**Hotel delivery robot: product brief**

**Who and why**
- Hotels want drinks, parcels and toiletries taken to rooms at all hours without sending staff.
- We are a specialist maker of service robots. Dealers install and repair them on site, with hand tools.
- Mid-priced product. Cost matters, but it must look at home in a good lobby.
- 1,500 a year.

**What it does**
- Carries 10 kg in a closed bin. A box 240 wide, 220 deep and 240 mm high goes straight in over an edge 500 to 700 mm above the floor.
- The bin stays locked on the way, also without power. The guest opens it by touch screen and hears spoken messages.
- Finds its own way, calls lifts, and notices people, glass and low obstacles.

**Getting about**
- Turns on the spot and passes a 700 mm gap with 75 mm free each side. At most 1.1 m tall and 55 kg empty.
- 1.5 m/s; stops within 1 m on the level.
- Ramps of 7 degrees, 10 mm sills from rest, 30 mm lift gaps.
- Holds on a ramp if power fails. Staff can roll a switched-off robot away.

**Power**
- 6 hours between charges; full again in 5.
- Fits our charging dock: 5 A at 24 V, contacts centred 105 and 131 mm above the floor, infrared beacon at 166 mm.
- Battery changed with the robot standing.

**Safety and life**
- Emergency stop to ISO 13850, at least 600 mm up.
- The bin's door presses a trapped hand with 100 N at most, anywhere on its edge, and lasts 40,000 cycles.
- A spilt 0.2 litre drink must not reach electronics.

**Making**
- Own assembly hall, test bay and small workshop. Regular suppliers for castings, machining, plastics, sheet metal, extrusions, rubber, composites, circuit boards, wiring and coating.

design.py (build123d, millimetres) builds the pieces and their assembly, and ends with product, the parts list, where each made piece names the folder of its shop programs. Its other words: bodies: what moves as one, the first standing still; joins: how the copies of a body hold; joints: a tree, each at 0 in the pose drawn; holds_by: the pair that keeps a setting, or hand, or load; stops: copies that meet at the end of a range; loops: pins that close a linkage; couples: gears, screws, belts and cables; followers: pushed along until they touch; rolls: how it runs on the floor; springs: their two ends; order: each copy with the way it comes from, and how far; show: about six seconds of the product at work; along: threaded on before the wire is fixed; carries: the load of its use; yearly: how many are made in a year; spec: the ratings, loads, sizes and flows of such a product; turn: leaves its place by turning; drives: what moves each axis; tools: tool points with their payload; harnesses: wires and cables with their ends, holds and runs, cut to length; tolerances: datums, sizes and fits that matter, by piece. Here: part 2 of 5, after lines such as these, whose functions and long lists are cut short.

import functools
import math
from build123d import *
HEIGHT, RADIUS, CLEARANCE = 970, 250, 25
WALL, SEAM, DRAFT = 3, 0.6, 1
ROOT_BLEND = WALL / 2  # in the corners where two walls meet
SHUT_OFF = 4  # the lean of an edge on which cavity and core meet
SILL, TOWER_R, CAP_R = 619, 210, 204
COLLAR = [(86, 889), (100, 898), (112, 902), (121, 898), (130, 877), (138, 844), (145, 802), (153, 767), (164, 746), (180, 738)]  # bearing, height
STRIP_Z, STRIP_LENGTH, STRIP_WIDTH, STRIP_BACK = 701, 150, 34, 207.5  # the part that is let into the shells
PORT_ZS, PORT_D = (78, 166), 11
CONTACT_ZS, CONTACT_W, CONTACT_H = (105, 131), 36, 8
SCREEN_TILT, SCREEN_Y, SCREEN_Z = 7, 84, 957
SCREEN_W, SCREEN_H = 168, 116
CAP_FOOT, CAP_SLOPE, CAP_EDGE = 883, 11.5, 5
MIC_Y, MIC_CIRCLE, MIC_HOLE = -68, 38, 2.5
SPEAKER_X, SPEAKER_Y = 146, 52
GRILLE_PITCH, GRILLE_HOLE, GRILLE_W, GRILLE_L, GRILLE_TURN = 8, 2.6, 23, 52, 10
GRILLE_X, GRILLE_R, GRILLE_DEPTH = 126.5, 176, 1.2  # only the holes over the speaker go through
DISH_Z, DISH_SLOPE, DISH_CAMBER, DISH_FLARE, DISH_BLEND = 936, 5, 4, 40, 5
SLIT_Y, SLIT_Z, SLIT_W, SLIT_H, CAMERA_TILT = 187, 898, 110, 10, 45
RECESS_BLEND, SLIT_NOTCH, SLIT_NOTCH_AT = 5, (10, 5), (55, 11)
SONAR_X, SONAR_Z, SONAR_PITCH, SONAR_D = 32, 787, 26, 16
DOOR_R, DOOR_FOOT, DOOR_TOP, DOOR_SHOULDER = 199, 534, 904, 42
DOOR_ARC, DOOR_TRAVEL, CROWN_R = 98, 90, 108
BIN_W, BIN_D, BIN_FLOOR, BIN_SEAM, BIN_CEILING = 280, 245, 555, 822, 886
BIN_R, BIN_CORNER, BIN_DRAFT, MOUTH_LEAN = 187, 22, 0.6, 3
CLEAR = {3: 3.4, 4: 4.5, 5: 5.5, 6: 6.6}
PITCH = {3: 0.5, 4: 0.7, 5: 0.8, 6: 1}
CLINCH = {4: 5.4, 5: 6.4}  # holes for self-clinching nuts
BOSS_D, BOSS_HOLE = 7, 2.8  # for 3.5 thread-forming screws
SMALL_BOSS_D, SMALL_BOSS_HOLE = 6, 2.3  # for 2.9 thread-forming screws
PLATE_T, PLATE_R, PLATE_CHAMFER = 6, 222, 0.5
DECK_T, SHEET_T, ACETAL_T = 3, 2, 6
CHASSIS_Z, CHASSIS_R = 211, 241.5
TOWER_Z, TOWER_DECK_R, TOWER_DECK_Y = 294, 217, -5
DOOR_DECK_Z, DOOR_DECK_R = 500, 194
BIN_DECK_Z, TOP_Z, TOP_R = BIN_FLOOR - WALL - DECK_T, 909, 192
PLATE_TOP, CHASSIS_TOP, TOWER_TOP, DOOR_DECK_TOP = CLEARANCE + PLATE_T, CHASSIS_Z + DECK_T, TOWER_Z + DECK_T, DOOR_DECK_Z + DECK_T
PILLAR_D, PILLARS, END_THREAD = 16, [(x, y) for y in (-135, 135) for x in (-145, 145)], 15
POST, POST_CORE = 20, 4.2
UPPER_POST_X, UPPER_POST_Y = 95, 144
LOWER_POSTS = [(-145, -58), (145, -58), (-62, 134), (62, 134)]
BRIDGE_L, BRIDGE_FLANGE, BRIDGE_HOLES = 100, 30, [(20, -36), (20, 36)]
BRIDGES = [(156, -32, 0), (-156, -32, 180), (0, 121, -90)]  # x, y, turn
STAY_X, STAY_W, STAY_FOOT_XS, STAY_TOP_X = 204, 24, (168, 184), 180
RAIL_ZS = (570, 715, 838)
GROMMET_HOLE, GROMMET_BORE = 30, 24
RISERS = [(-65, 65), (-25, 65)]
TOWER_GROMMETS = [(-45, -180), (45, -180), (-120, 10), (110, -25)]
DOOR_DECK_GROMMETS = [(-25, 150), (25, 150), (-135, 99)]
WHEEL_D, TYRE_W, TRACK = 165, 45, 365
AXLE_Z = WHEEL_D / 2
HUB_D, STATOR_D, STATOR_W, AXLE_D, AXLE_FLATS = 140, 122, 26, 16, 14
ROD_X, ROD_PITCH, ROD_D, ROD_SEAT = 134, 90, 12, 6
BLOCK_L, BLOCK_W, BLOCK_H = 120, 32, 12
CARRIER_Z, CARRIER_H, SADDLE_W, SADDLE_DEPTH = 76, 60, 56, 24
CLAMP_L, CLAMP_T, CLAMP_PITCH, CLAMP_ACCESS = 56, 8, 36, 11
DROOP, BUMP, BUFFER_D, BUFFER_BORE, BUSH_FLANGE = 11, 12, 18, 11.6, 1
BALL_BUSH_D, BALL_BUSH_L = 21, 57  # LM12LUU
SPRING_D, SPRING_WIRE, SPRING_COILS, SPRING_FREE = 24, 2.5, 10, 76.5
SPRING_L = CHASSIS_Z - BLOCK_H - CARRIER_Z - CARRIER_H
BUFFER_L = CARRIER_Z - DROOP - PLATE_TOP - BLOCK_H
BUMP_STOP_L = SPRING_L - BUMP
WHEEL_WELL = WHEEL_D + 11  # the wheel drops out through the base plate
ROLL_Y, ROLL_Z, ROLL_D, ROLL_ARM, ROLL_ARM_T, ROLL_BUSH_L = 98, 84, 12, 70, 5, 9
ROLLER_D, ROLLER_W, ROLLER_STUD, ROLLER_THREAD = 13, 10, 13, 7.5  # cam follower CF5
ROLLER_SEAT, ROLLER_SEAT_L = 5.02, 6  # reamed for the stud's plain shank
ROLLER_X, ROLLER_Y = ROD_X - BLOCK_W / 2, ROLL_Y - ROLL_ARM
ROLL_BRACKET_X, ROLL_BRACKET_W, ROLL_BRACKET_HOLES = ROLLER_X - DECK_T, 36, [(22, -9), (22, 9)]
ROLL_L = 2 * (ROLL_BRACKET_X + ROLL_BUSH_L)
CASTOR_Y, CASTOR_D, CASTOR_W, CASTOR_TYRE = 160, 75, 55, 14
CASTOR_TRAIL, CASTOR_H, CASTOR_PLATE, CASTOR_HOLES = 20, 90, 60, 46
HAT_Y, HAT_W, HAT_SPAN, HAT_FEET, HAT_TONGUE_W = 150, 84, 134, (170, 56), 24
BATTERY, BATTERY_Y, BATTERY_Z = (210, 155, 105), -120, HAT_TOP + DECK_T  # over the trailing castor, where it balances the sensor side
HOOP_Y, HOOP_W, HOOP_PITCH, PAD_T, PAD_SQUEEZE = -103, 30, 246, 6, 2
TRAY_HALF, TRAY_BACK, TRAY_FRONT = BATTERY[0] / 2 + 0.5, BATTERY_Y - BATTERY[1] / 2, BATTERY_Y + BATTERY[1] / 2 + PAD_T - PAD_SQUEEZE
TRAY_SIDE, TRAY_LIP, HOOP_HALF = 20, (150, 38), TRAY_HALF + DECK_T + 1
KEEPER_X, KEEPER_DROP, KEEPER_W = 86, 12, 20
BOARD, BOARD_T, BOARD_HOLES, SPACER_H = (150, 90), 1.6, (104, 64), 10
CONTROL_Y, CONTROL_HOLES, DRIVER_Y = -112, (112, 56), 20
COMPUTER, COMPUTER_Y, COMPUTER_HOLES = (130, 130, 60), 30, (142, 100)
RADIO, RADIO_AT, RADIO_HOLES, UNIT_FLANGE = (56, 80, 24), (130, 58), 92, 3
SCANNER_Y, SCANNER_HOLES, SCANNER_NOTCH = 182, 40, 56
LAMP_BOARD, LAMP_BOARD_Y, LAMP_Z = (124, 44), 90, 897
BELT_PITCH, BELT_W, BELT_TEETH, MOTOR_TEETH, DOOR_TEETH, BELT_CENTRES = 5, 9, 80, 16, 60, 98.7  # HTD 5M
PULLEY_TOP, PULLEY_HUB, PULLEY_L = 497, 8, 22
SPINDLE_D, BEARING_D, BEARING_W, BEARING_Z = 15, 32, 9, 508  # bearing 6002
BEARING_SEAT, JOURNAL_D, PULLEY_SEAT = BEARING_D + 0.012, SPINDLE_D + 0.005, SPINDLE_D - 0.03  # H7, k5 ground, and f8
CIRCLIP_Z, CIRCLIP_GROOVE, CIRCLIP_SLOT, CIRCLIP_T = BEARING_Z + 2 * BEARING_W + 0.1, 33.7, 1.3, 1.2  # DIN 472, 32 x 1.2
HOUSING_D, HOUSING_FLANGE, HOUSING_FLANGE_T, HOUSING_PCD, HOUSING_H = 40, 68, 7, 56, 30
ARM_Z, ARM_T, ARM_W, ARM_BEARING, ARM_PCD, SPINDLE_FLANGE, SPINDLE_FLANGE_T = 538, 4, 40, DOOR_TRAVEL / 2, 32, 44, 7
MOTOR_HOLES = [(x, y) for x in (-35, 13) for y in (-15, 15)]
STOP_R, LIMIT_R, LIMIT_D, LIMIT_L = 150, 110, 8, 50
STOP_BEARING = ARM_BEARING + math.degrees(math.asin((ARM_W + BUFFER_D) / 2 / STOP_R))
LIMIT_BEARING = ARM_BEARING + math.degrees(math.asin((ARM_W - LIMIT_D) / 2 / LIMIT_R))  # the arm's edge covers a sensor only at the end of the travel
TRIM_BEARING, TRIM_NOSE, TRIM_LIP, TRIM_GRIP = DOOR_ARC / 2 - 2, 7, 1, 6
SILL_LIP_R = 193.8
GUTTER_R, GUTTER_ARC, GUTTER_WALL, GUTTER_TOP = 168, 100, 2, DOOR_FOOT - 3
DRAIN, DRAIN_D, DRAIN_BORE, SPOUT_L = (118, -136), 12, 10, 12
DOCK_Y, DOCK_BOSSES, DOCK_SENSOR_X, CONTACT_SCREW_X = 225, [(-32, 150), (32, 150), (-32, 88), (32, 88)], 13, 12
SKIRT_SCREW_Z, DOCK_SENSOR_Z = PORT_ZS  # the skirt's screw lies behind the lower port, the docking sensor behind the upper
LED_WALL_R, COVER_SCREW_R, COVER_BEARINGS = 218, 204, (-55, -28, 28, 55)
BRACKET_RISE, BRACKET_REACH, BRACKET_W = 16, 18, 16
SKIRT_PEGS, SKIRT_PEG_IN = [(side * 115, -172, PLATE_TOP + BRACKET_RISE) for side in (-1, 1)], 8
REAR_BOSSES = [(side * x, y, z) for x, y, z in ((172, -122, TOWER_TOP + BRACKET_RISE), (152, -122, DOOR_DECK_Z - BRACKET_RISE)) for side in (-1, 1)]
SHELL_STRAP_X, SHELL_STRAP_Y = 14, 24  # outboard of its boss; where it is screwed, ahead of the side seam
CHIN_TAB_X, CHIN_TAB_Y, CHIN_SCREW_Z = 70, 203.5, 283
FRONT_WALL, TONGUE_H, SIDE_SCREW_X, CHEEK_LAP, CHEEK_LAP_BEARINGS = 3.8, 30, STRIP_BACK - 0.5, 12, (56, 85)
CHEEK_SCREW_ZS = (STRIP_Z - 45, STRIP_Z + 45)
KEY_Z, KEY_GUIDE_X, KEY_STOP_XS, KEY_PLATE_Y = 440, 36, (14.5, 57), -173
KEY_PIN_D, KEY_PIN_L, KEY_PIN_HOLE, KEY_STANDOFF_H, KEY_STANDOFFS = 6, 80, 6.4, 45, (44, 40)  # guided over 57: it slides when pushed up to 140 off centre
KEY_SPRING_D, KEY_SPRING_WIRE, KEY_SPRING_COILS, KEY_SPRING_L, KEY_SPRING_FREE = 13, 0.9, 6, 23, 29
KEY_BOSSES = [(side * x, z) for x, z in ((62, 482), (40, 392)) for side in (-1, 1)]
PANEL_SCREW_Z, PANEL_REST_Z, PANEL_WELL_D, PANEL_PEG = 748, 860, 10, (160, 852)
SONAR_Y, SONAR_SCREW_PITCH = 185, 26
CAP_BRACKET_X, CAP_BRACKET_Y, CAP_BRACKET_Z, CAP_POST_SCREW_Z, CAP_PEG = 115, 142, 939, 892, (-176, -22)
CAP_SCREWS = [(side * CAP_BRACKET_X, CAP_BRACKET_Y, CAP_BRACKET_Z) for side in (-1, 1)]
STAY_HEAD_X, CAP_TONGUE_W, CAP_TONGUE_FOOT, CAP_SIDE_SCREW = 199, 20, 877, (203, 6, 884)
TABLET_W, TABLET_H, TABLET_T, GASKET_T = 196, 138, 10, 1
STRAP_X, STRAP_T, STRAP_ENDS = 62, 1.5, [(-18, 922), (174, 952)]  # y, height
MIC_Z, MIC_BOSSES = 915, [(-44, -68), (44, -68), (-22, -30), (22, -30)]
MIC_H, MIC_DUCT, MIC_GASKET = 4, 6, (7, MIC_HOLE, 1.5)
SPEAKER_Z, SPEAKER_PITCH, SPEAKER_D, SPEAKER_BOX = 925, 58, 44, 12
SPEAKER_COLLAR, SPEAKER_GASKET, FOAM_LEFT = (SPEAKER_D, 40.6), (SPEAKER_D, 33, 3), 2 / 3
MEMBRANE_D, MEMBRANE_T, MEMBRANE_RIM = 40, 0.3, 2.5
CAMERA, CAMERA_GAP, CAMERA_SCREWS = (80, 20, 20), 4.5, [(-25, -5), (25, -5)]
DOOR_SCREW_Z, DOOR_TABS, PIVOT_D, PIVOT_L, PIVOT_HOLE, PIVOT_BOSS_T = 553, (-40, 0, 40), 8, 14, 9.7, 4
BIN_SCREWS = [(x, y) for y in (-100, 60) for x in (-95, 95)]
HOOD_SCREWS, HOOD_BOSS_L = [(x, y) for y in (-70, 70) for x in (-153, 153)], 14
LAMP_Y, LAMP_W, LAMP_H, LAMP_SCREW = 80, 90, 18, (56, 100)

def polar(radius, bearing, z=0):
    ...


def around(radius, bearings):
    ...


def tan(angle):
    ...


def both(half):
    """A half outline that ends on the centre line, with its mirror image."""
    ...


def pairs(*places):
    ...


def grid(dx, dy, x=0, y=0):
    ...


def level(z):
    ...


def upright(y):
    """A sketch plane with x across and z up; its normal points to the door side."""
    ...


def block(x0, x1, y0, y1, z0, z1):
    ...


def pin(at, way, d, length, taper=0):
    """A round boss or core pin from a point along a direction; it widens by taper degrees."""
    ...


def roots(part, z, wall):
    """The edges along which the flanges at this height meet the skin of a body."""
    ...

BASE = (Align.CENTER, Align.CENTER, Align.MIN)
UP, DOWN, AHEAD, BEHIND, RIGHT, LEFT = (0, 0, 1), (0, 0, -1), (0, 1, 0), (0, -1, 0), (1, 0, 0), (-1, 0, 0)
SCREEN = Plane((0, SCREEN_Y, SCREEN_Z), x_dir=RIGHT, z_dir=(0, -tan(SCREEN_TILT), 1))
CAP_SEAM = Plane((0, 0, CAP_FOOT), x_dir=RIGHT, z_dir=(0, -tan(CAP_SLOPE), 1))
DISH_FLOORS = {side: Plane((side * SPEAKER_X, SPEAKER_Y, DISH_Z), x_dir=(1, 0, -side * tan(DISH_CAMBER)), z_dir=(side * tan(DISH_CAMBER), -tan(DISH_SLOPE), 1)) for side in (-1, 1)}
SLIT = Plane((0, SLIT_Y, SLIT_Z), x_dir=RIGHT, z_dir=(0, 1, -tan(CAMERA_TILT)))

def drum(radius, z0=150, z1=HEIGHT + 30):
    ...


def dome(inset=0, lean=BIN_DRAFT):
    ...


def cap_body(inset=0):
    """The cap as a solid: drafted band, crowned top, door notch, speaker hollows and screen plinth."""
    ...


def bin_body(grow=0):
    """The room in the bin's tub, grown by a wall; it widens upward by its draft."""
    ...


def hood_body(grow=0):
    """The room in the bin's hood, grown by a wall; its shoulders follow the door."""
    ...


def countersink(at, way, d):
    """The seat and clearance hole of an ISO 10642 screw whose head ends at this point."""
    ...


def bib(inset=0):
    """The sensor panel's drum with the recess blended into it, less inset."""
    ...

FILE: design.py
def make_sensor_panel():
    """The bib under the cap, with the camera's recess and the ports of the two ultrasonic pairs."""
    edge = [(polar(CAP_R, b).X + 7, z - 11) for b, z in COLLAR[3:-1]]
    outline = both([(edge[0][0] + 8, 915), *edge, (0, COLLAR[-1][1] - 12)])
    sonar_bosses, post_face = grid(2 * SONAR_X, SONAR_SCREW_PITCH, y=SONAR_Z), UPPER_POST_Y + POST / 2
    with BuildPart() as part:
        add(bib())
        add(bib(WALL), mode=Mode.SUBTRACT)
        with BuildSketch(upright(78)):
            with BuildLine():
                Spline(outline)
                Polyline(outline[-1], (outline[-1][0], 945), (outline[0][0], 945), outline[0])
            make_face()
            with Locations(pairs((UPPER_POST_X, PANEL_SCREW_Z), PANEL_PEG)):  # ears behind the front shell
                Circle(14)
        extrude(amount=RADIUS, dir=AHEAD, mode=Mode.INTERSECT)
        split(bisect_by=CAP_SEAM.offset(-SEAM), keep=Keep.BOTTOM)
        with BuildSketch(SLIT.offset(1)):
            SlotOverall(SLIT_W, SLIT_H + 4)
        extrude(amount=7, dir=BEHIND, mode=Mode.SUBTRACT)
        with BuildSketch(SLIT.offset(1)):  # a notch over each end of the slit
            with Locations([(x, -y) for x, y in pairs(SLIT_NOTCH_AT)]):
                RectangleRounded(*SLIT_NOTCH, 1)
        extrude(amount=2.8, dir=BEHIND, mode=Mode.SUBTRACT)
        with BuildPart(mode=Mode.SUBTRACT):
            with BuildSketch(upright(SONAR_Y)):
                with Locations(pairs((SONAR_X, SONAR_Z))):
                    SlotCenterToCenter(SONAR_PITCH, SONAR_D + 5)
            extrude(amount=-30)
            add(drum(CAP_R - 1.1), mode=Mode.SUBTRACT)
        add([pin((x + k * SONAR_PITCH / 2, SONAR_Y, SONAR_Z), AHEAD, SONAR_D + 0.8, 30) for x in (-SONAR_X, SONAR_X) for k in (-1, 1)], mode=Mode.SUBTRACT)
        for places, y, d, hole in ((pairs((UPPER_POST_X, PANEL_REST_Z)), post_face, BOSS_D, BOSS_HOLE), (sonar_bosses, SONAR_Y, SMALL_BOSS_D, SMALL_BOSS_HOLE)):
            add([pin((x, y, z), AHEAD, d, 35, 0.6) & drum(CAP_R - 2) for x, z in places])
            add([pin((x, y, z), AHEAD, hole, 35, -0.5) & drum(CAP_R - WALL) for x, z in places], mode=Mode.SUBTRACT)
        for x, z in pairs((UPPER_POST_X, PANEL_SCREW_Z)):  # screw wells
            add(pin((x, post_face, z), AHEAD, PANEL_WELL_D + 5, 35, DRAFT) & drum(CAP_R - 2))
            add([pin((x, post_face + WALL, z), AHEAD, PANEL_WELL_D, 35, DRAFT), pin((x, post_face, z), AHEAD, 5, WALL)], mode=Mode.SUBTRACT)
        for x, z in pairs(PANEL_PEG):  # pegs by which the front shell keeps the panel's top on its rests
            add((pin((x, 105, z), AHEAD, 4.4, 30, -DRAFT) & drum(TOWER_R - FRONT_WALL - 0.1)) - drum(CAP_R - 2))
    return part.part


def grille():
    """The speaker holes on the right side of the cap."""
    spots = [Vector((i + j % 2 / 2) * GRILLE_PITCH, j * GRILLE_PITCH * math.sqrt(3) / 2) for i in range(-5, 6) for j in range(-9, 10)]
    patch = [p.rotate(Axis.Z, GRILLE_TURN) + Vector(SPEAKER_X, SPEAKER_Y) for p in spots if abs(p.X / GRILLE_W) ** 3 + abs(p.Y / GRILLE_L) ** 3 <= 1]
    return [(p.X, p.Y) for p in patch if p.X >= GRILLE_X and p.length <= GRILLE_R]


def grille_hole(x, y):
    """Open over the speaker's membrane, and blind elsewhere."""
    is_open = math.hypot(abs(x) - SPEAKER_X, y - SPEAKER_Y) + GRILLE_HOLE / 2 < MEMBRANE_D / 2 - MEMBRANE_RIM
    floor = DISH_Z + (y - SPEAKER_Y) * tan(DISH_SLOPE) - (abs(x) - SPEAKER_X) * tan(DISH_CAMBER)
    return pin((x, y, floor - (WALL + 1 if is_open else GRILLE_DEPTH)), UP, GRILLE_HOLE, 10)


def speaker_screws(side):
    return [(side * SPEAKER_X + k * SPEAKER_PITCH / 2, SPEAKER_Y, SPEAKER_Z) for k in (-1, 1)]


MICROPHONES = [(0, 0), *around(MIC_CIRCLE, range(0, 360, 60))]
MIC_PORTS = [(x, y + MIC_Y) for x, y in MICROPHONES]
CAP_SIDE_SCREWS = [((side * CAP_SIDE_SCREW[0], *CAP_SIDE_SCREW[1:]), side) for side in (-1, 1)]


def cap_moulding():
    ceiling = lambda x, y: max(p.Z for p, _ in cap_body(WALL).find_intersection_points(Axis((x, y, 0), UP)))
    large = [(x, y, z + SHEET_T) for x, y, z in CAP_SCREWS] + [(x, y, z) for x in (-STRAP_X, STRAP_X) for y, z in STRAP_ENDS]
    small = [(x, y, MIC_Z) for x, y in MIC_BOSSES] + speaker_screws(-1) + speaker_screws(1)
    with BuildPart() as part:
        add(cap_body())
        add(cap_body(WALL), mode=Mode.SUBTRACT)
        split(bisect_by=CAP_SEAM)
        add(dome(-2.5, SHUT_OFF), mode=Mode.SUBTRACT)
        with BuildSketch(SCREEN.offset(-5)):
            RectangleRounded(SCREEN_W, SCREEN_H, 1.5)
        extrude(amount=10, dir=UP, mode=Mode.SUBTRACT)
        with BuildPart():  # tongues that are screwed to the side stays behind the collar
            with BuildSketch(level(CAP_TONGUE_FOOT)):
                with Locations((0, CAP_SIDE_SCREW[1])):
                    Rectangle(2 * RADIUS, CAP_TONGUE_W)
                Rectangle(2 * STAY_HEAD_X + 0.6, RADIUS, mode=Mode.SUBTRACT)
                Circle(CAP_SIDE_SCREW[0] + 0.1, mode=Mode.INTERSECT)
            extrude(amount=60, taper=-0.6)
            add(cap_body(WALL / 2) + drum(CAP_R, CAP_TONGUE_FOOT, CAP_FOOT + 7), mode=Mode.INTERSECT)
        collars = [(x, y, SPEAKER_Z + SPEAKER_GASKET[2] * FOAM_LEFT) for x, y in pairs((SPEAKER_X, SPEAKER_Y))]  # collars and ducts seal each speaker and microphone to its holes
        add([(pin(at, UP, SPEAKER_COLLAR[0], 16, 0.6) - pin(at, UP, SPEAKER_COLLAR[1], 16, -0.6)).split(floor.offset(-WALL / 2), Keep.BOTTOM)
             for at, floor in zip(collars, DISH_FLOORS.values())])
        duct_z = MIC_Z + MIC_H + MIC_GASKET[2] * FOAM_LEFT
        add([pin((x, y, duct_z), UP, MIC_DUCT, ceiling(x, y) - duct_z + 1.5, 0.6) for x, y in MIC_PORTS])
        add([*(grille_hole(x, y) for x, y in pairs(*grille())), *(pin((x, y, MIC_Z), UP, MIC_HOLE, 50) for x, y in MIC_PORTS)], mode=Mode.SUBTRACT)
        for places, d, hole in ((large, BOSS_D, BOSS_HOLE), (small, SMALL_BOSS_D, SMALL_BOSS_HOLE)):
            tall = [ceiling(x, y) - z for x, y, z in places]
            add([pin(at, UP, d, h + 1.5, 0.6) for at, h in zip(places, tall)])
            add([pin(at, UP, hole, h, -0.6) for at, h in zip(places, tall)], mode=Mode.SUBTRACT)
        for x, y in grid(TABLET_W + 4.4, 80, y=SCREEN_Y) + grid(60, TABLET_H + 4.2, y=SCREEN_Y + 0.8):  # pegs that place the tablet
            add(pin((x, y, ceiling(x, y) + 1), DOWN, 4.2, 8, -DRAFT))
        rest = TOP_Z + SHEET_T  # two feet stand on the top frame, one with a peg
        add([*(pin((x, y, rest), UP, 5.6, ceiling(x, y) - rest + 1.5, 0.6) for x, y in pairs(CAP_PEG)), pin((*CAP_PEG, rest), DOWN, 4, 5, -3)])
    return part.part


def make_cap():
    with BuildPart() as part:
        add(cap_moulding())
        add([countersink(at, (-side, 0, 0), 3) for at, side in CAP_SIDE_SCREWS], mode=Mode.SUBTRACT)
    return part.part


def door_moulding():
    """The revolving leaf with its round crown, drawn shut."""
    with BuildPart() as part:
        add(dome())
        add(dome(WALL), mode=Mode.SUBTRACT)
        with BuildSketch(level(DOOR_FOOT)):
            Polygon((0, 0), *around(2 * DOOR_R, (-DOOR_ARC / 2, TRIM_BEARING)), align=None)
            Circle(CROWN_R)
        extrude(amount=HEIGHT - DOOR_FOOT, mode=Mode.INTERSECT)
        add(pin((0, 0, DOOR_TOP - 1), DOWN, PIVOT_D + 10, PIVOT_BOSS_T - 1, -DRAFT))  # pivot boss
        add(pin((0, 0, DOOR_TOP), DOWN, PIVOT_HOLE, 10), mode=Mode.SUBTRACT)
    return part.part


def make_door():
    with BuildPart() as part:
        add(door_moulding())
        add([pin(polar(DOOR_R, b, DOOR_SCREW_Z), polar(-1, b), CLEAR[3], 2 * WALL) for b in DOOR_TABS], mode=Mode.SUBTRACT)  # below the sill
    return part.part


def bin_mouth():
    with BuildPart() as part:
        with BuildSketch(Plane.YZ):
            Polygon((-RADIUS, SILL), (-BIN_D / 2, SILL), (-BIN_D / 2 + (HEIGHT - SILL) * tan(MOUTH_LEAN), HEIGHT), (-RADIUS, HEIGHT), align=None)
        extrude(amount=RADIUS, both=True)
    return part.part


def hood_flanges(z):
    with BuildSketch(level(z)) as sketch:
        with Locations(pairs((HOOD_SCREWS[1][0] - 1, 0))):
            RectangleRounded(16, 2 * HOOD_SCREWS[-1][1] + 16, 1.5)
    return sketch.sketch


def make_bin_tub():
    with BuildPart() as lip:  # leaves only the door's slot at the sill
        add([bin_body(WALL), drum(RADIUS, SILL - WALL, SILL)])
        fillet(roots(lip, SILL - WALL, bin_body(WALL)), ROOT_BLEND)
        add(drum(SILL_LIP_R) & block(-BIN_W / 2 - WALL, BIN_W / 2 + WALL, -RADIUS, -BIN_D / 2 - 1, SILL - 2 * WALL, SILL), mode=Mode.INTERSECT)
    with BuildPart() as part:
        add(bin_body(WALL))
        split(bisect_by=level(BIN_SEAM), keep=Keep.BOTTOM)
        add(lip.part)
        add(bin_body(), mode=Mode.SUBTRACT)
        add(bin_mouth(), mode=Mode.SUBTRACT)
        extrude(hood_flanges(BIN_SEAM), -WALL)
        fillet(roots(part, BIN_SEAM - WALL, bin_body(WALL)), ROOT_BLEND)
        add([pin((x, y, BIN_SEAM - HOOD_BOSS_L), UP, BOSS_D, HOOD_BOSS_L - 2, DRAFT) for x, y in HOOD_SCREWS])
        add([pin((x, y, BIN_SEAM), DOWN, BOSS_HOLE, HOOD_BOSS_L, -0.5) for x, y in HOOD_SCREWS], mode=Mode.SUBTRACT)
        add([countersink((x, y, BIN_FLOOR), DOWN, 4) for x, y in BIN_SCREWS], mode=Mode.SUBTRACT)
    return part.part


def make_bin_hood():
    with BuildPart() as part:
        add(hood_body(WALL))
        split(bisect_by=level(BIN_SEAM))
        add(hood_body(), mode=Mode.SUBTRACT)
        add(bin_mouth(), mode=Mode.SUBTRACT)
        extrude(hood_flanges(BIN_SEAM), WALL)
        fillet(roots(part, BIN_SEAM + WALL, hood_body(WALL)), ROOT_BLEND)
        add([pin((x, y, BIN_SEAM), UP, 4.2, WALL) for x, y in HOOD_SCREWS], mode=Mode.SUBTRACT)
        with BuildSketch(level(BIN_CEILING)):  # lamp window
            with Locations((0, LAMP_Y)):
                SlotOverall(LAMP_W, LAMP_H)
        extrude(amount=WALL, mode=Mode.SUBTRACT)
        tall = LAMP_Z - BIN_CEILING - WALL
        add([pin((x, y, LAMP_Z), DOWN, SMALL_BOSS_D, tall + 1, DRAFT) for x, y in pairs(LAMP_SCREW)])
        add([pin((x, y, LAMP_Z), DOWN, SMALL_BOSS_HOLE, tall + 0.6) for x, y in pairs(LAMP_SCREW)], mode=Mode.SUBTRACT)
    return part.part


def gutter_room(grow=0):
    """The room in the gutter, grown by a wall."""
    inner, outer, floor = GUTTER_R + GUTTER_WALL - grow, DOOR_R - WALL + grow, DOOR_DECK_TOP + GUTTER_WALL - grow
    lip, arc = CAP_R - WALL + 0.4 + (grow - GUTTER_WALL) / 2, GUTTER_ARC + 2 * math.degrees((grow - GUTTER_WALL) / GUTTER_R)
    with BuildPart() as part:
        with BuildSketch(Plane((0, 0, 0), x_dir=polar(1, -arc / 2), z_dir=polar(1, -arc / 2 - 90))):
            Polygon((inner, floor), (outer, floor), (outer + 0.4, GUTTER_TOP - 2 - grow), (lip, GUTTER_TOP - grow / 4 - 0.1), (lip, GUTTER_TOP), (inner - 0.4, GUTTER_TOP), align=None)
        revolve(axis=Axis.Z, revolution_arc=arc)
    return part.part


def make_gutter():
    """Lies under the door's slot with its lip on the covers, and keeps spills and small things from the boards"""
    with BuildPart() as part:
        add([gutter_room(GUTTER_WALL), pin((*DRAIN, DOOR_DECK_TOP), DOWN, DRAIN_BORE, SPOUT_L, -0.5)])
        add([gutter_room(), pin((*DRAIN, DOOR_DECK_TOP - SPOUT_L), UP, DRAIN_BORE - 3, SPOUT_L + GUTTER_WALL, 0.5)], mode=Mode.SUBTRACT)
    return part.part


# ---------------------------------------------------------------- sheet metal


def holes(*sets):
    """A sketch of round holes from (diameter, places) pairs; tapped holes stand at their major diameter."""
    with BuildSketch() as sketch:
        for d, places in sets:
            with Locations([tuple(p)[:2] for p in places]):
                Circle(d / 2)
    return sketch.sketch


def folded(points, t):
    """The section of bent sheet: one skin runs through the points, the metal lies to their left, and the inner radius is t."""
    skin = [Vector(p) for p in points]
    ways = [(b - a).normalized() for a, b in zip(skin, skin[1:])]
    lefts = [Vector(-w.Y, w.X) for w in ways]
    other = [p + (m + n) * (t / (1 + m.dot(n))) for p, m, n in zip(skin, [lefts[0], *lefts], [*lefts, lefts[-1]])]
    with BuildSketch() as sketch:
        Polygon(*skin, *other[::-1], align=None)
        for k in range(1, len(skin) - 1):
            radii = (2 * t, t) if ways[k - 1].cross(ways[k]).Z > 0 else (t, 2 * t)
            for corner, radius in zip((skin[k], other[k]), radii):
                fillet(sketch.vertices().sort_by_distance(corner)[0], radius)
    return sketch.sketch


ROD_PLACES = [(side * ROD_X, y) for side in (-1, 1) for y in (-ROD_PITCH / 2, ROD_PITCH / 2)]
HAT_SCREWS = grid(*HAT_FEET, y=-HAT_Y) + grid(*HAT_FEET, y=HAT_Y)
BRIDGE_SCREWS = [tuple(Vector(x, y) + Vector(hole).rotate(Axis.Z, turn))[:2] for x, y, turn in BRIDGES for hole in BRIDGE_HOLES]
SKIRT_BRACKET_SCREWS = [(side * x, side * (y - SKIRT_PEG_IN + BRACKET_REACH)) for side in (1, -1) for x, y, _ in SKIRT_PEGS]
CLAMP_SCREWS = [(side * ROD_X, y) for side in (-1, 1) for y in (-CLAMP_PITCH / 2, CLAMP_PITCH / 2)]
HOOP_SCREWS, TRAY_SCREWS, DRIVER_SCREWS = pairs((HOOP_PITCH / 2, HOOP_Y)), grid(*BOARD_HOLES, y=-HAT_Y), grid(*BOARD_HOLES, y=DRIVER_Y)
CASTOR_SCREWS = grid(CASTOR_HOLES, CASTOR_HOLES, y=-CASTOR_Y) + grid(CASTOR_HOLES, CASTOR_HOLES, y=CASTOR_Y)
COVER_SCREWS = around(COVER_SCREW_R, COVER_BEARINGS)
UPPER_POSTS = pairs((UPPER_POST_X, UPPER_POST_Y))
BIN_PILLARS = around(STOP_R, (-STOP_BEARING, STOP_BEARING)) + pairs((122, 55))
SHELL_STRAP_ENDS = [((x + side * (SHELL_STRAP_X + DECK_T), SHELL_STRAP_Y, z), side) for (x, _, z), side in zip(REAR_BOSSES, 2 * (-1, 1))]
BRACKET_SCREWS = [(x - side * BRACKET_REACH, y) for (x, y, _), side in SHELL_STRAP_ENDS]
ROLL_BRACKET_SCREWS = pairs(*((ROLL_BRACKET_X + x, ROLL_Y + y) for x, y in ROLL_BRACKET_HOLES))
DRAIN_HOLE = (DRAIN_D + 1, [DRAIN])
CHIN_BRACKET_SCREWS = pairs((CHIN_TAB_X, CHIN_TAB_Y - BRACKET_REACH))
RADIO_SCREWS = [(RADIO_AT[0], RADIO_AT[1] + k * RADIO_HOLES / 2) for k in (-1, 1)]
STAY_FEET = pairs(*((x, 0) for x in STAY_FOOT_XS))
LIMITS = around(LIMIT_R, (-LIMIT_BEARING, LIMIT_BEARING))
HOUSING_SCREWS, ARM_SCREWS = (around(d / 2, range(45, 360, 90)) for d in (HOUSING_PCD, ARM_PCD))
CAMERA_BACK = SLIT.offset(-CAMERA_GAP - CAMERA[2])


def make_base_plate(edge=PLATE_CHAMFER):
    with BuildPart() as part:
        with BuildSketch() as sketch:
            Circle(PLATE_R)
            with Locations(pairs((PLATE_R, 0))):
                Rectangle(2 * PLATE_R - TRACK + TYRE_W + 10, WHEEL_WELL, mode=Mode.SUBTRACT)
            with Locations((0, -PLATE_R), (0, PLATE_R)):
                SlotCenterToCenter(2 * (PLATE_R - CASTOR_Y), HAT_SPAN - 4, rotation=90, mode=Mode.SUBTRACT)
            fillet(sketch.vertices().filter_by(lambda v: abs(abs(v.Y) - CASTOR_Y) > 1), 6)
        extrude(amount=PLATE_T)
        if edge:
            chamfer(part.faces().filter_by(Axis.Z).edges(), edge)
        extrude(holes((5, HAT_SCREWS + HOOP_SCREWS + ROLL_BRACKET_SCREWS), (3, DRIVER_SCREWS), (CLAMP_ACCESS, CLAMP_SCREWS), DRAIN_HOLE), PLATE_T, mode=Mode.SUBTRACT)
        chamfer(part.faces().sort_by(Axis.Z)[0].inner_wires().edges(), PLATE_CHAMFER)
        add([countersink((x, y, 0), UP, d) for d, places in ((5, ROD_PLACES + PILLARS), (3, SKIRT_BRACKET_SCREWS)) for x, y in places], mode=Mode.SUBTRACT)
    return part.part


def make_chassis_deck():
    with BuildPart() as part:
        Cylinder(CHASSIS_R, DECK_T, align=BASE)
        extrude(holes((6.2, ROD_PLACES + PILLARS + BRIDGE_SCREWS), (CLINCH[4], COVER_SCREWS),
                      (3, grid(SCANNER_HOLES, SCANNER_HOLES, y=SCANNER_Y)), (GROMMET_HOLE, RISERS), DRAIN_HOLE), DECK_T, mode=Mode.SUBTRACT)
        with BuildSketch():  # air from the base up to the computer
            with Locations((0, -22)), GridLocations(30, 0, 5, 1):
                SlotOverall(120, 14, rotation=90)
        extrude(amount=DECK_T, mode=Mode.SUBTRACT)
    return part.part


def make_tower_deck():
    """The floor of the electronics bay and the roof of the scanner slot."""
    with BuildPart() as part:
        with BuildSketch():
            with Locations((0, TOWER_DECK_Y)):
                Circle(TOWER_DECK_R)
            with Locations((0, CONTROL_Y)), GridLocations(22, 0, 4, 1):
                SlotOverall(70, 10, rotation=90, mode=Mode.SUBTRACT)
            with Locations((0, SCANNER_Y - SCANNER_NOTCH / 2)):  # the scanner lifts out here
                RectangleRounded(SCANNER_NOTCH, 2 * SCANNER_NOTCH, 4, align=(Align.CENTER, Align.MIN), mode=Mode.SUBTRACT)
        extrude(amount=DECK_T)
        extrude(holes((CLEAR[5], LOWER_POSTS), (6.6, BRIDGE_SCREWS), (3.8, CHIN_BRACKET_SCREWS + BRACKET_SCREWS[:2]),
                      (3, grid(*CONTROL_HOLES, y=CONTROL_Y) + RADIO_SCREWS + grid(*COMPUTER_HOLES, y=COMPUTER_Y)), (GROMMET_HOLE, TOWER_GROMMETS), DRAIN_HOLE), DECK_T, mode=Mode.SUBTRACT)
    return part.part


def make_door_deck():
    with BuildPart() as part:
        with BuildSketch():
            Circle(DOOR_DECK_R)
            with Locations((0, BELT_CENTRES)):  # the motor slides to tighten the belt
                SlotCenterToCenter(5, 14, rotation=90, mode=Mode.SUBTRACT)
                with Locations(MOTOR_HOLES):
                    SlotCenterToCenter(5, CLEAR[4], rotation=90, mode=Mode.SUBTRACT)
        extrude(amount=DECK_T)
        extrude(holes((CLEAR[5], LOWER_POSTS + UPPER_POSTS), (CLEAR[3], BIN_PILLARS), (3.8, STAY_FEET + BRACKET_SCREWS[2:]), (3, HOUSING_SCREWS),
                      (HOUSING_D + 0.3, [(0, 0)]), (LIMIT_D + 0.5, LIMITS), (GROMMET_HOLE, DOOR_DECK_GROMMETS), DRAIN_HOLE), DECK_T, mode=Mode.SUBTRACT)
    return part.part


def make_bin_deck():
    with BuildPart() as part:
        with BuildSketch():
            RectangleRounded(BIN_W, BIN_D, 30)
        extrude(amount=DECK_T)
        extrude(holes((CLINCH[4], BIN_SCREWS), (10, [(0, 0)])), DECK_T, mode=Mode.SUBTRACT)  # the middle one is room for the tub's sprue mark
        add([countersink((x, y, DECK_T), DOWN, 3) for x, y in BIN_PILLARS], mode=Mode.SUBTRACT)
    return part.part

def make_top_frame():
    """Ties posts and stays together, and carries the door's pivot, the depth camera and the cap."""
    fold_y, front = CAMERA_BACK.origin.Y - (CAMERA_BACK.origin.Z - TOP_Z) / tan(CAMERA_TILT), UPPER_POST_Y + POST / 2 - 1
    with BuildPart() as part:
        with BuildSketch() as sketch:
            Circle(TOP_R)
            Polygon((-TOP_R, -32), (-150, -32), (-130, -12), (130, -12), (150, -32), (TOP_R, -32), (TOP_R, front), (-TOP_R, front), align=None, mode=Mode.INTERSECT)
            with Locations((0, front)):
                Trapezoid(160, 5, 30, align=(Align.CENTER, Align.MIN))
            half = [(162, 16), (150, 72), (100, 128), (56, 128), (44, 146)]
            Polygon(*half, *((-x, y) for x, y in half[::-1]), align=None, mode=Mode.SUBTRACT)
            fillet(sketch.vertices().filter_by(lambda v: abs(v.Y) > 1), 4)
        extrude(amount=SHEET_T)
        extrude(Plane.YZ * folded([(150, 0), (fold_y, 0), (fold_y + 16, 16 * tan(CAMERA_TILT))], SHEET_T), 33, both=True)
        extrude(holes((6.2, UPPER_POSTS), (CLEAR[4], [(0, 0), CAP_PEG]), (4.2, pairs((STAY_TOP_X, 0)))), SHEET_T, mode=Mode.SUBTRACT)
        extrude(Pos(0, 0, -TOP_Z) * (CAMERA_BACK * holes((CLEAR[3], CAMERA_SCREWS))), -SHEET_T, mode=Mode.SUBTRACT)
    return part.part


def make_castor_bracket():
    """A top hat over each castor, with a tongue for the skirt's screw; the battery's tray lies on one and the power board stands on the other."""
    half, high, foot, reach = HAT_SPAN / 2, CASTOR_H - PLATE_TOP, HAT_FEET[0] / 2 + 9, DOCK_Y - ACETAL_T - DECK_T - HAT_Y
    with BuildPart() as part:
        extrude(Plane.XZ * folded([(-foot, 0), (-half, 0), (-half, high), (half, high), (half, 0), (foot, 0)], DECK_T), HAT_W / 2, both=True)
        extrude(Plane.YZ * folded([(0, high), (reach, high), (reach, SKIRT_SCREW_Z - PLATE_TOP - 7)], DECK_T), HAT_TONGUE_W / 2, both=True)
        extrude(holes((6.6, grid(*HAT_FEET)), (CLINCH[5], grid(CASTOR_HOLES, CASTOR_HOLES, y=CASTOR_Y - HAT_Y)), (3, grid(*BOARD_HOLES))), CASTOR_H, mode=Mode.SUBTRACT)
        add(pin((0, reach, SKIRT_SCREW_Z - PLATE_TOP), AHEAD, 4, DECK_T), mode=Mode.SUBTRACT)
    return part.part


def make_battery_tray():
    """Open at the rear: with the skirt and the keeper off, the battery slides out over the castor. Its origin lies on the robot's axis."""
    (lip_w, lip_h), floor = TRAY_LIP, (2 * TRAY_HALF - 12, BATTERY[1] - 20)
    side, front = TRAY_HALF + DECK_T, TRAY_FRONT + DECK_T
    with BuildPart() as part:
        with BuildSketch():
            with Locations((0, BATTERY_Y)):
                Rectangle(*floor)
            with Locations((0, -HAT_Y)):
                RectangleRounded(HAT_SPAN - 4, HAT_W + 4, 4)
        extrude(amount=DECK_T)
        extrude(upright(BATTERY_Y) * folded([(-side, TRAY_SIDE), (-side, 0), (side, 0), (side, TRAY_SIDE)], DECK_T), floor[1] / 2, both=True)
        extrude(Plane.YZ * folded([(BATTERY_Y, 0), (front, 0), (front, lip_h)], DECK_T), lip_w / 2, both=True)
        for x in (-KEEPER_X, KEEPER_X):  # ears for the keeper
            extrude(Plane.YZ.offset(x) * folded([(TRAY_BACK + DECK_T, -KEEPER_DROP - 8), (TRAY_BACK + DECK_T, 0), (BATTERY_Y, 0)], DECK_T), KEEPER_W / 2, both=True)
            add(pin((x, TRAY_BACK, -KEEPER_DROP), AHEAD, 4, DECK_T), mode=Mode.SUBTRACT)
        extrude(holes((11, CASTOR_SCREWS[:4])), DECK_T, mode=Mode.SUBTRACT)  # room for the castor's nuts
        add([countersink((x, y, DECK_T), DOWN, 3) for x, y in TRAY_SCREWS], mode=Mode.SUBTRACT)
    return part.part


def make_battery_keeper():
    """Shuts the tray and presses the battery against its pad; the origin lies between its two screws."""
    foot, under = -8, KEEPER_DROP + DECK_T + 4
    with BuildPart() as part:
        with BuildSketch() as sketch:
            with Locations((0, foot)):
                Rectangle(2 * KEEPER_X + KEEPER_W, under + KEEPER_W - foot, align=(Align.CENTER, Align.MIN))
                Rectangle(2 * KEEPER_X - KEEPER_W, under - foot, align=(Align.CENTER, Align.MIN), mode=Mode.SUBTRACT)
            fillet(sketch.vertices(), 3)
        extrude(amount=DECK_T)
        extrude(holes((5.2, pairs((KEEPER_X, 0)))), DECK_T, mode=Mode.SUBTRACT)
    return part.part


def make_battery_strap():
    half, high, foot = HOOP_HALF, BATTERY_Z + BATTERY[2] + PAD_T - PAD_SQUEEZE - PLATE_TOP, HOOP_PITCH / 2 + 10
    with BuildPart() as part:
        extrude(Plane.XZ * folded([(-foot, 0), (-half, 0), (-half, high), (half, high), (half, 0), (foot, 0)], DECK_T), HOOP_W / 2, both=True)
        extrude(holes((CLEAR[6], pairs((HOOP_PITCH / 2, 0)))), DECK_T, mode=Mode.SUBTRACT)
    return part.part


def make_battery_pad():
    with BuildPart() as part:
        with BuildSketch():
            RectangleRounded(TRAY_LIP[0] - 40, HOOP_W - 2, 4)
        extrude(amount=PAD_T)
    return part.part


def make_scanner_bridge():
    """One of three channels that carry the tower across the scanner slot."""
    high = TOWER_Z - CHASSIS_TOP
    with BuildPart() as part:
        extrude(Plane.XZ * folded([(BRIDGE_FLANGE, high), (0, high), (0, 0), (BRIDGE_FLANGE, 0)], DECK_T), BRIDGE_L / 2, both=True)
        extrude(holes((CLINCH[5], BRIDGE_HOLES)), high, mode=Mode.SUBTRACT)
    return part.part


def angle_bracket(rise, face_hole, over=6.5):
    with BuildPart() as part:
        extrude(Plane.YZ * folded([(0, rise + over), (0, 0), (BRACKET_REACH + 8, 0)], DECK_T), BRACKET_W / 2, both=True)
        extrude(holes((3, [(0, BRACKET_REACH)])), DECK_T, mode=Mode.SUBTRACT)
        extrude(Plane.XZ * holes((face_hole, [(0, rise)])), -DECK_T, mode=Mode.SUBTRACT)
    return part.part


def make_cover_bracket():
    return angle_bracket(BRACKET_RISE, CLEAR[4])


def make_skirt_bracket():
    """Stays on the base plate and takes a peg of the skirt."""
    return angle_bracket(BRACKET_RISE, BOSS_D + 1, 8)


def make_chin_bracket():
    return angle_bracket(TOWER_Z - CHIN_SCREW_Z, 3)


def make_side_stay():
    """A strap outside the door's sweep, to which cheek and front shell are screwed under the side strip; it takes a lift on the cap down to the door deck."""
    line = [(STAY_FOOT_XS[0] - 8, DOOR_DECK_TOP), (STAY_X, DOOR_DECK_TOP), (STAY_X, 854), (STAY_HEAD_X, CAP_TONGUE_FOOT - 1), (STAY_HEAD_X, TOP_Z), (STAY_TOP_X - 8, TOP_Z)]
    with BuildPart() as part:
        extrude(Plane.XZ * folded([(x - STAY_X, z - DOOR_DECK_TOP) for x, z in line], DECK_T), STAY_W / 2, both=True)
        extrude(holes((3, [(x - STAY_X, 0) for x in STAY_FOOT_XS])), DECK_T, mode=Mode.SUBTRACT)
        extrude(level(TOP_Z - DOOR_DECK_TOP) * holes((3, [(STAY_TOP_X - STAY_X, 0)])), -DECK_T, mode=Mode.SUBTRACT)
        extrude(Plane.YZ * holes((3, [(0, z - DOOR_DECK_TOP) for z in (STRIP_Z, *CHEEK_SCREW_ZS)])), -DECK_T, mode=Mode.SUBTRACT)
        extrude(Plane.YZ.offset(STAY_HEAD_X - STAY_X) * holes((3, pairs((CAP_SIDE_SCREW[1], CAP_SIDE_SCREW[2] - DOOR_DECK_TOP)))), -DECK_T, mode=Mode.SUBTRACT)  # one for either side
    return part.part


def make_cap_bracket():
    """Is screwed into the cap on the bench, and comes down in front of an upper post; its holes serve either side."""
    reach, face, drop = (CAP_BRACKET_X - UPPER_POST_X) / 2, UPPER_POST_Y + POST / 2 - CAP_BRACKET_Y, CAP_BRACKET_Z - CAP_POST_SCREW_Z
    with BuildPart() as part:
        extrude(Plane.YZ * folded([(-7, 0), (face, 0), (face, -drop - 8)], SHEET_T), reach + 7, both=True)
        extrude(holes((CLEAR[4], pairs((reach, 0)))), SHEET_T, mode=Mode.SUBTRACT)
        extrude(upright(face) * holes((CLEAR[5], pairs((reach, -drop)))), -SHEET_T, mode=Mode.SUBTRACT)
    return part.part


def make_shell_strap():
    """Is screwed into the rear shell on the bench, and reaches forward past the side seam."""
    reach = SHELL_STRAP_Y - REAR_BOSSES[0][1]
    with BuildPart() as part:
        extrude(folded([(-7, 0), (SHELL_STRAP_X, 0), (SHELL_STRAP_X, reach + 8)], DECK_T), BRACKET_W / 2, both=True)
        add([pin((0, 0, 0), AHEAD, CLEAR[4], DECK_T), pin((SHELL_STRAP_X, reach, 0), LEFT, 4, DECK_T)], mode=Mode.SUBTRACT)
    return part.part


def make_roll_bracket():
    high = ROLL_Z - PLATE_TOP
    with BuildPart() as part:
        extrude(Plane.XZ * folded([(0, high + 14), (0, 0), (ROLL_BRACKET_HOLES[0][0] + 9, 0)], DECK_T), ROLL_BRACKET_W / 2, both=True)
        extrude(holes((6.2, ROLL_BRACKET_HOLES)), DECK_T, mode=Mode.SUBTRACT)
        add(pin((0, 0, high), RIGHT, ROLL_D + 2, DECK_T), mode=Mode.SUBTRACT)
    return part.part


def make_roll_arm():
    """A fork that is welded to the anti-roll bar and takes a wheel carrier's roller."""
    with BuildPart() as part:
        with BuildSketch() as sketch:
            Circle(ROLLER_D)
            Rectangle(2 * ROLLER_D, ROLL_ARM + 9, align=(Align.CENTER, Align.MAX))
            with Locations((0, -ROLL_ARM - 9)):
                SlotCenterToCenter(20, ROLLER_D + 0.2, rotation=90, mode=Mode.SUBTRACT)
            fillet(sketch.vertices().group_by(Axis.Y)[0], 2)
            Circle(ROLL_D / 2 + 0.1, mode=Mode.SUBTRACT)
        extrude(amount=ROLL_ARM_T)
    return part.part


def make_cable_rail():
    with BuildPart() as part:
        with BuildSketch():
            RectangleRounded(2 * UPPER_POST_X + POST, 14, 3)
            with GridLocations(10, 0, 9, 1):  # for cable ties
                SlotOverall(7, 3, rotation=90, mode=Mode.SUBTRACT)
        extrude(amount=SHEET_T)
        extrude(holes((4.8, pairs((UPPER_POST_X, 0)))), SHEET_T, mode=Mode.SUBTRACT)
    return part.part


def make_door_carrier():
    """Hub, arm and rim under the bin, with three tabs for the door; drawn shut."""
    rim_in, rim_out, tab_r = 162, 184, DOOR_R - WALL - 0.5
    with BuildPart() as part:
        with BuildSketch() as sketch:
            Polygon((0, 0), *around(2 * DOOR_R, (-DOOR_ARC / 2 + 2, ARM_BEARING)), align=None)
            Circle(rim_in, mode=Mode.SUBTRACT)
            Rectangle(ARM_W, DOOR_R, rotation=ARM_BEARING, align=(Align.CENTER, Align.MAX))
            Circle(rim_out, mode=Mode.INTERSECT)
            fillet(sketch.vertices().filter_by(lambda v: math.hypot(v.X, v.Y) > ARM_W), 4)
            Circle(ARM_PCD / 2 + 10)
        extrude(amount=ARM_T)
        for bearing in DOOR_TABS:
            radial = Plane((0, 0, 0), x_dir=polar(1, bearing), z_dir=polar(1, bearing - 90))
            extrude(radial * folded([(rim_out - 5, 0), (tab_r, 0), (tab_r, DOOR_SCREW_Z - ARM_Z + 7)], ARM_T), 8, both=True)
            add(pin(polar(tab_r, bearing, DOOR_SCREW_Z - ARM_Z), polar(-1, bearing), 3, ARM_T), mode=Mode.SUBTRACT)
        extrude(holes((CLEAR[4], ARM_SCREWS), (12.2, [(0, 0)])), ARM_T, mode=Mode.SUBTRACT)
    return part.part


def make_tablet_strap():
    (y0, z0), (y1, z1) = STRAP_ENDS
    back = SCREEN.offset(-WALL - GASKET_T - TABLET_T).origin
    on_back = lambda z: (back.Y + (z - back.Z) / tan(SCREEN_TILT), z)
    line = [(y1 + 6, z1), on_back(z1), on_back(z0 + 12), (y0 + 12, z0), (y0 - 7, z0)]
    with BuildPart() as part:
        extrude(Plane.YZ * folded([(y - y0, z - z0) for y, z in line], STRAP_T), 8, both=True)
        extrude(holes((CLEAR[4], [(0, 0), (0, y1 - y0)])), 50, both=True, mode=Mode.SUBTRACT)
    return part.part


def make_screen_gasket():
    with BuildPart() as part:
        with BuildSketch():
            RectangleRounded(TABLET_W - 4, TABLET_H - 4, 6)
            RectangleRounded(SCREEN_W + 3, SCREEN_H + 3, 2, mode=Mode.SUBTRACT)
        extrude(amount=GASKET_T + 0.5)  # as cut; the tablet squeezes it by a third
    return part.part


def make_contact_carrier():
    with BuildPart() as part:
        with BuildSketch():
            RectangleRounded(80, 108, 6)
        extrude(amount=ACETAL_T)
        extrude(Pos(0, -sum(PORT_ZS) / 2) * holes((4.4, DOCK_BOSSES), (CLEAR[3], [(-CONTACT_SCREW_X, z) for z in CONTACT_ZS]), (7.5, [(CONTACT_SCREW_X, z) for z in CONTACT_ZS]),
                                                  (4.8, [(0, SKIRT_SCREW_Z)]), (PORT_D, [(0, DOCK_SENSOR_Z)]), (SMALL_BOSS_HOLE, pairs((DOCK_SENSOR_X, DOCK_SENSOR_Z)))), ACETAL_T, mode=Mode.SUBTRACT)
    return part.part


def make_key_plate():
    """Holds the shield switch; the shield key's pins run in it."""
    with BuildPart() as part:
        with BuildSketch() as sketch:
            Polygon((-48, -57), (48, -57), (72, 34), (72, 51), (-72, 51), (-72, 34), align=None)
            fillet(sketch.vertices(), 6)
        extrude(amount=ACETAL_T)
        extrude(holes((4.4, [(x, z - KEY_Z) for x, z in KEY_BOSSES]), (16.2, [(0, 0)]), (KEY_PIN_HOLE, pairs((KEY_GUIDE_X, 0))), (3, grid(*KEY_STANDOFFS))), ACETAL_T, mode=Mode.SUBTRACT)
    return part.part


def make_key_bridge():
    """The second bearing of the shield key's pins; the shield switch's leads pass through it."""
    with BuildPart() as part:
        with BuildSketch():
            RectangleRounded(2 * KEY_GUIDE_X + 20, KEY_STANDOFFS[1] + 16, 6)
        extrude(amount=ACETAL_T)
        extrude(holes((30, [(0, 0)]), (KEY_PIN_HOLE, pairs((KEY_GUIDE_X, 0))), (CLEAR[3], grid(*KEY_STANDOFFS))), ACETAL_T, mode=Mode.SUBTRACT)
    return part.part


# ---------------------------------------------------------------- sawn, turned and milled pieces


def tube(outer, bore, length):
    with BuildPart() as part:
        with BuildSketch():
            Circle(outer / 2)
            Circle(bore / 2, mode=Mode.SUBTRACT)
        extrude(amount=length)
    return part.part


def tapped_rod(d, length, thread, depth):
    with BuildPart() as part:
        Cylinder(d / 2, length, align=BASE)
        chamfer(part.edges().filter_by(GeomType.CIRCLE), 0.5)
        for z, way in ((0, UP), (length, DOWN)):
            add([pin((0, 0, z), way, thread, depth), pin((0, 0, z), way, thread - PITCH[thread], depth + 3)], mode=Mode.SUBTRACT)
    return part.part


def make_deck_pillar():
    return tapped_rod(PILLAR_D, CHASSIS_Z - PLATE_TOP, 5, END_THREAD)


def make_guide_rod():
    return tapped_rod(ROD_D - 0.01, CHASSIS_Z - PLATE_TOP - 2 * (BLOCK_H - ROD_SEAT), 5, END_THREAD)  # h6 linear shaft


def make_roll_bar():
    """Makes the two wheels rise and fall together, so that the tower doesn't lean on its springs."""
    with BuildPart() as part:
        Cylinder(ROLL_D / 2 - 0.02, ROLL_L, align=BASE)  # h9 bright bar
        chamfer(part.edges().filter_by(GeomType.CIRCLE), 0.5)
    return part.part


def make_bin_pillar():
    return tapped_rod(ROD_D, BIN_DECK_Z - DOOR_DECK_TOP, 3, 10)


def make_pivot_pin():
    with BuildPart() as part:
        Cylinder((PIVOT_D - 0.2) / 2, PIVOT_L, align=BASE)
        chamfer(part.edges().filter_by(GeomType.CIRCLE), 0.5)
        Hole(2)
    return part.part


def make_pulley_spacer():
    return tube(20, SPINDLE_D + 0.25, BEARING_Z - PULLEY_TOP)


def post_section():
    """20 x 20 slot 6 profile, solid on two opposite faces."""
    half = POST / 2
    slot = [(half, -3), (half - 1.8, -3), (half - 1.8, -6), (half - 3, -6), (3.9, -2.8), (3.9, 2.8), (half - 3, 6), (half - 1.8, 6), (half - 1.8, 3), (half, 3)]
    side = [(half - 1, -half), (half, 1 - half), *slot, (half, half - 1), (half - 1, half)]
    return side + [(-x, -y) for x, y in side]


def post(length, cross_holes=()):
    with BuildPart() as part:
        with BuildSketch():
            Polygon(*post_section(), align=None)
            Circle(POST_CORE / 2, mode=Mode.SUBTRACT)
        extrude(amount=length)
        add([pin((0, 0, 0), UP, 5, END_THREAD), pin((0, 0, length), DOWN, 5, END_THREAD), *(pin((0, 0, z), AHEAD, 4, POST / 2) for z in cross_holes)], mode=Mode.SUBTRACT)
    return part.part


def make_lower_post():
    return post(DOOR_DECK_Z - TOWER_TOP)


def make_upper_post():
    return post(TOP_Z - DOOR_DECK_TOP, [z - DOOR_DECK_TOP for z in (*RAIL_ZS, PANEL_SCREW_Z, CAP_POST_SCREW_Z)])


def make_guide_block():
    seats = [(0, -ROD_PITCH / 2), (0, ROD_PITCH / 2)]
    with BuildPart() as part:
        Box(BLOCK_W, BLOCK_L, BLOCK_H, align=BASE)
        with Locations(level(BLOCK_H)), Locations(seats):
            CounterBoreHole(CLEAR[5] / 2, ROD_D / 2 + 0.05, ROD_SEAT)
        with Locations((0, -CLAMP_PITCH / 2), (0, CLAMP_PITCH / 2)):  # the axle clamp's screws come out through these
            Hole(CLAMP_ACCESS / 2)
    return part.part


def make_wheel_carrier():
    """Slides on the two guide rods; the hub motor's axle is clamped into the slot in its underside."""
    with BuildPart() as part:
        Box(BLOCK_W, BLOCK_L, CARRIER_H, align=BASE)
        Box(BLOCK_W, AXLE_D + 0.2, AXLE_Z + AXLE_FLATS / 2 - CARRIER_Z, align=BASE, mode=Mode.SUBTRACT)
        with Locations((0, 0, CARRIER_H - SADDLE_DEPTH)):
            Box(BLOCK_W, SADDLE_W, SADDLE_DEPTH, align=BASE, mode=Mode.SUBTRACT)
        for d, depth in ((ROD_D + 1, CARRIER_H), (BALL_BUSH_D, BALL_BUSH_L)):  # H7 for the ball bushes
            extrude(holes((d, [(0, -ROD_PITCH / 2), (0, ROD_PITCH / 2)])), depth, mode=Mode.SUBTRACT)
        chamfer(part.edges().filter_by(GeomType.CIRCLE).filter_by(lambda e: abs(e.center().Z - BALL_BUSH_L) > 1), 0.5)
        add(pin((-BLOCK_W / 2, ROLLER_Y, ROLL_Z - CARRIER_Z), RIGHT, 5, BLOCK_W), mode=Mode.SUBTRACT)  # the roller goes in from either side
        add([pin((side * BLOCK_W / 2, ROLLER_Y, ROLL_Z - CARRIER_Z), (-side, 0, 0), ROLLER_SEAT, ROLLER_SEAT_L) for side in (-1, 1)], mode=Mode.SUBTRACT)
        for d, depth in ((6, 17), (5, 20)):
            extrude(holes((d, [(0, -CLAMP_PITCH / 2), (0, CLAMP_PITCH / 2)])), depth, mode=Mode.SUBTRACT)
    return part.part


def make_axle_clamp():
    with BuildPart() as part:
        with BuildSketch():
            RectangleRounded(BLOCK_W - 2, CLAMP_L, 4)
        extrude(amount=CLAMP_T)
        extrude(holes((CLEAR[6], [(0, -CLAMP_PITCH / 2), (0, CLAMP_PITCH / 2)])), CLAMP_T, mode=Mode.SUBTRACT)
    return part.part


def make_wheel_spring():
    return tube(SPRING_D, SPRING_D - 2 * SPRING_WIRE, SPRING_L)


def make_key_spring():
    return tube(KEY_SPRING_D, KEY_SPRING_D - 2 * KEY_SPRING_WIRE, KEY_SPRING_L)


def make_drain_tube():
    return tube(DRAIN_D, DRAIN_BORE, DOOR_DECK_TOP - CLEARANCE)


def make_speaker_gasket():
    return tube(*SPEAKER_GASKET)


def make_microphone_gasket():
    return tube(*MIC_GASKET)


def make_buffer():
    return tube(BUFFER_D, BUFFER_BORE, BUFFER_L)


def make_bump_stop():
    return tube(BUFFER_D, BUFFER_BORE, BUMP_STOP_L)


def make_bearing_housing():
    seat, top = BEARING_Z - DOOR_DECK_Z, DECK_T + HOUSING_FLANGE_T
    body, flange, bore = HOUSING_D / 2, HOUSING_FLANGE / 2, BEARING_SEAT / 2
    with BuildPart() as part:
        with BuildSketch(Plane.XZ) as sketch:
            Polygon((12.5, 0), (body, 0), (body, DECK_T), (flange, DECK_T), (flange, top), (body, top), (body, HOUSING_H), (bore, HOUSING_H), (bore, seat), (12.5, seat), align=None)
            chamfer(sketch.vertices().filter_by(lambda v: v.Y > HOUSING_H - 1 or v.X > flange - 1 or v.Y < 1 and v.X > bore), 0.5)
            with Locations((0, CIRCLIP_Z - DOOR_DECK_Z)):
                Rectangle(CIRCLIP_GROOVE, CIRCLIP_SLOT, align=(Align.CENTER, Align.MIN), mode=Mode.SUBTRACT)
        revolve(axis=Axis.Z)
        extrude(holes((CLEAR[3], HOUSING_SCREWS)), top, mode=Mode.SUBTRACT)
    return part.part
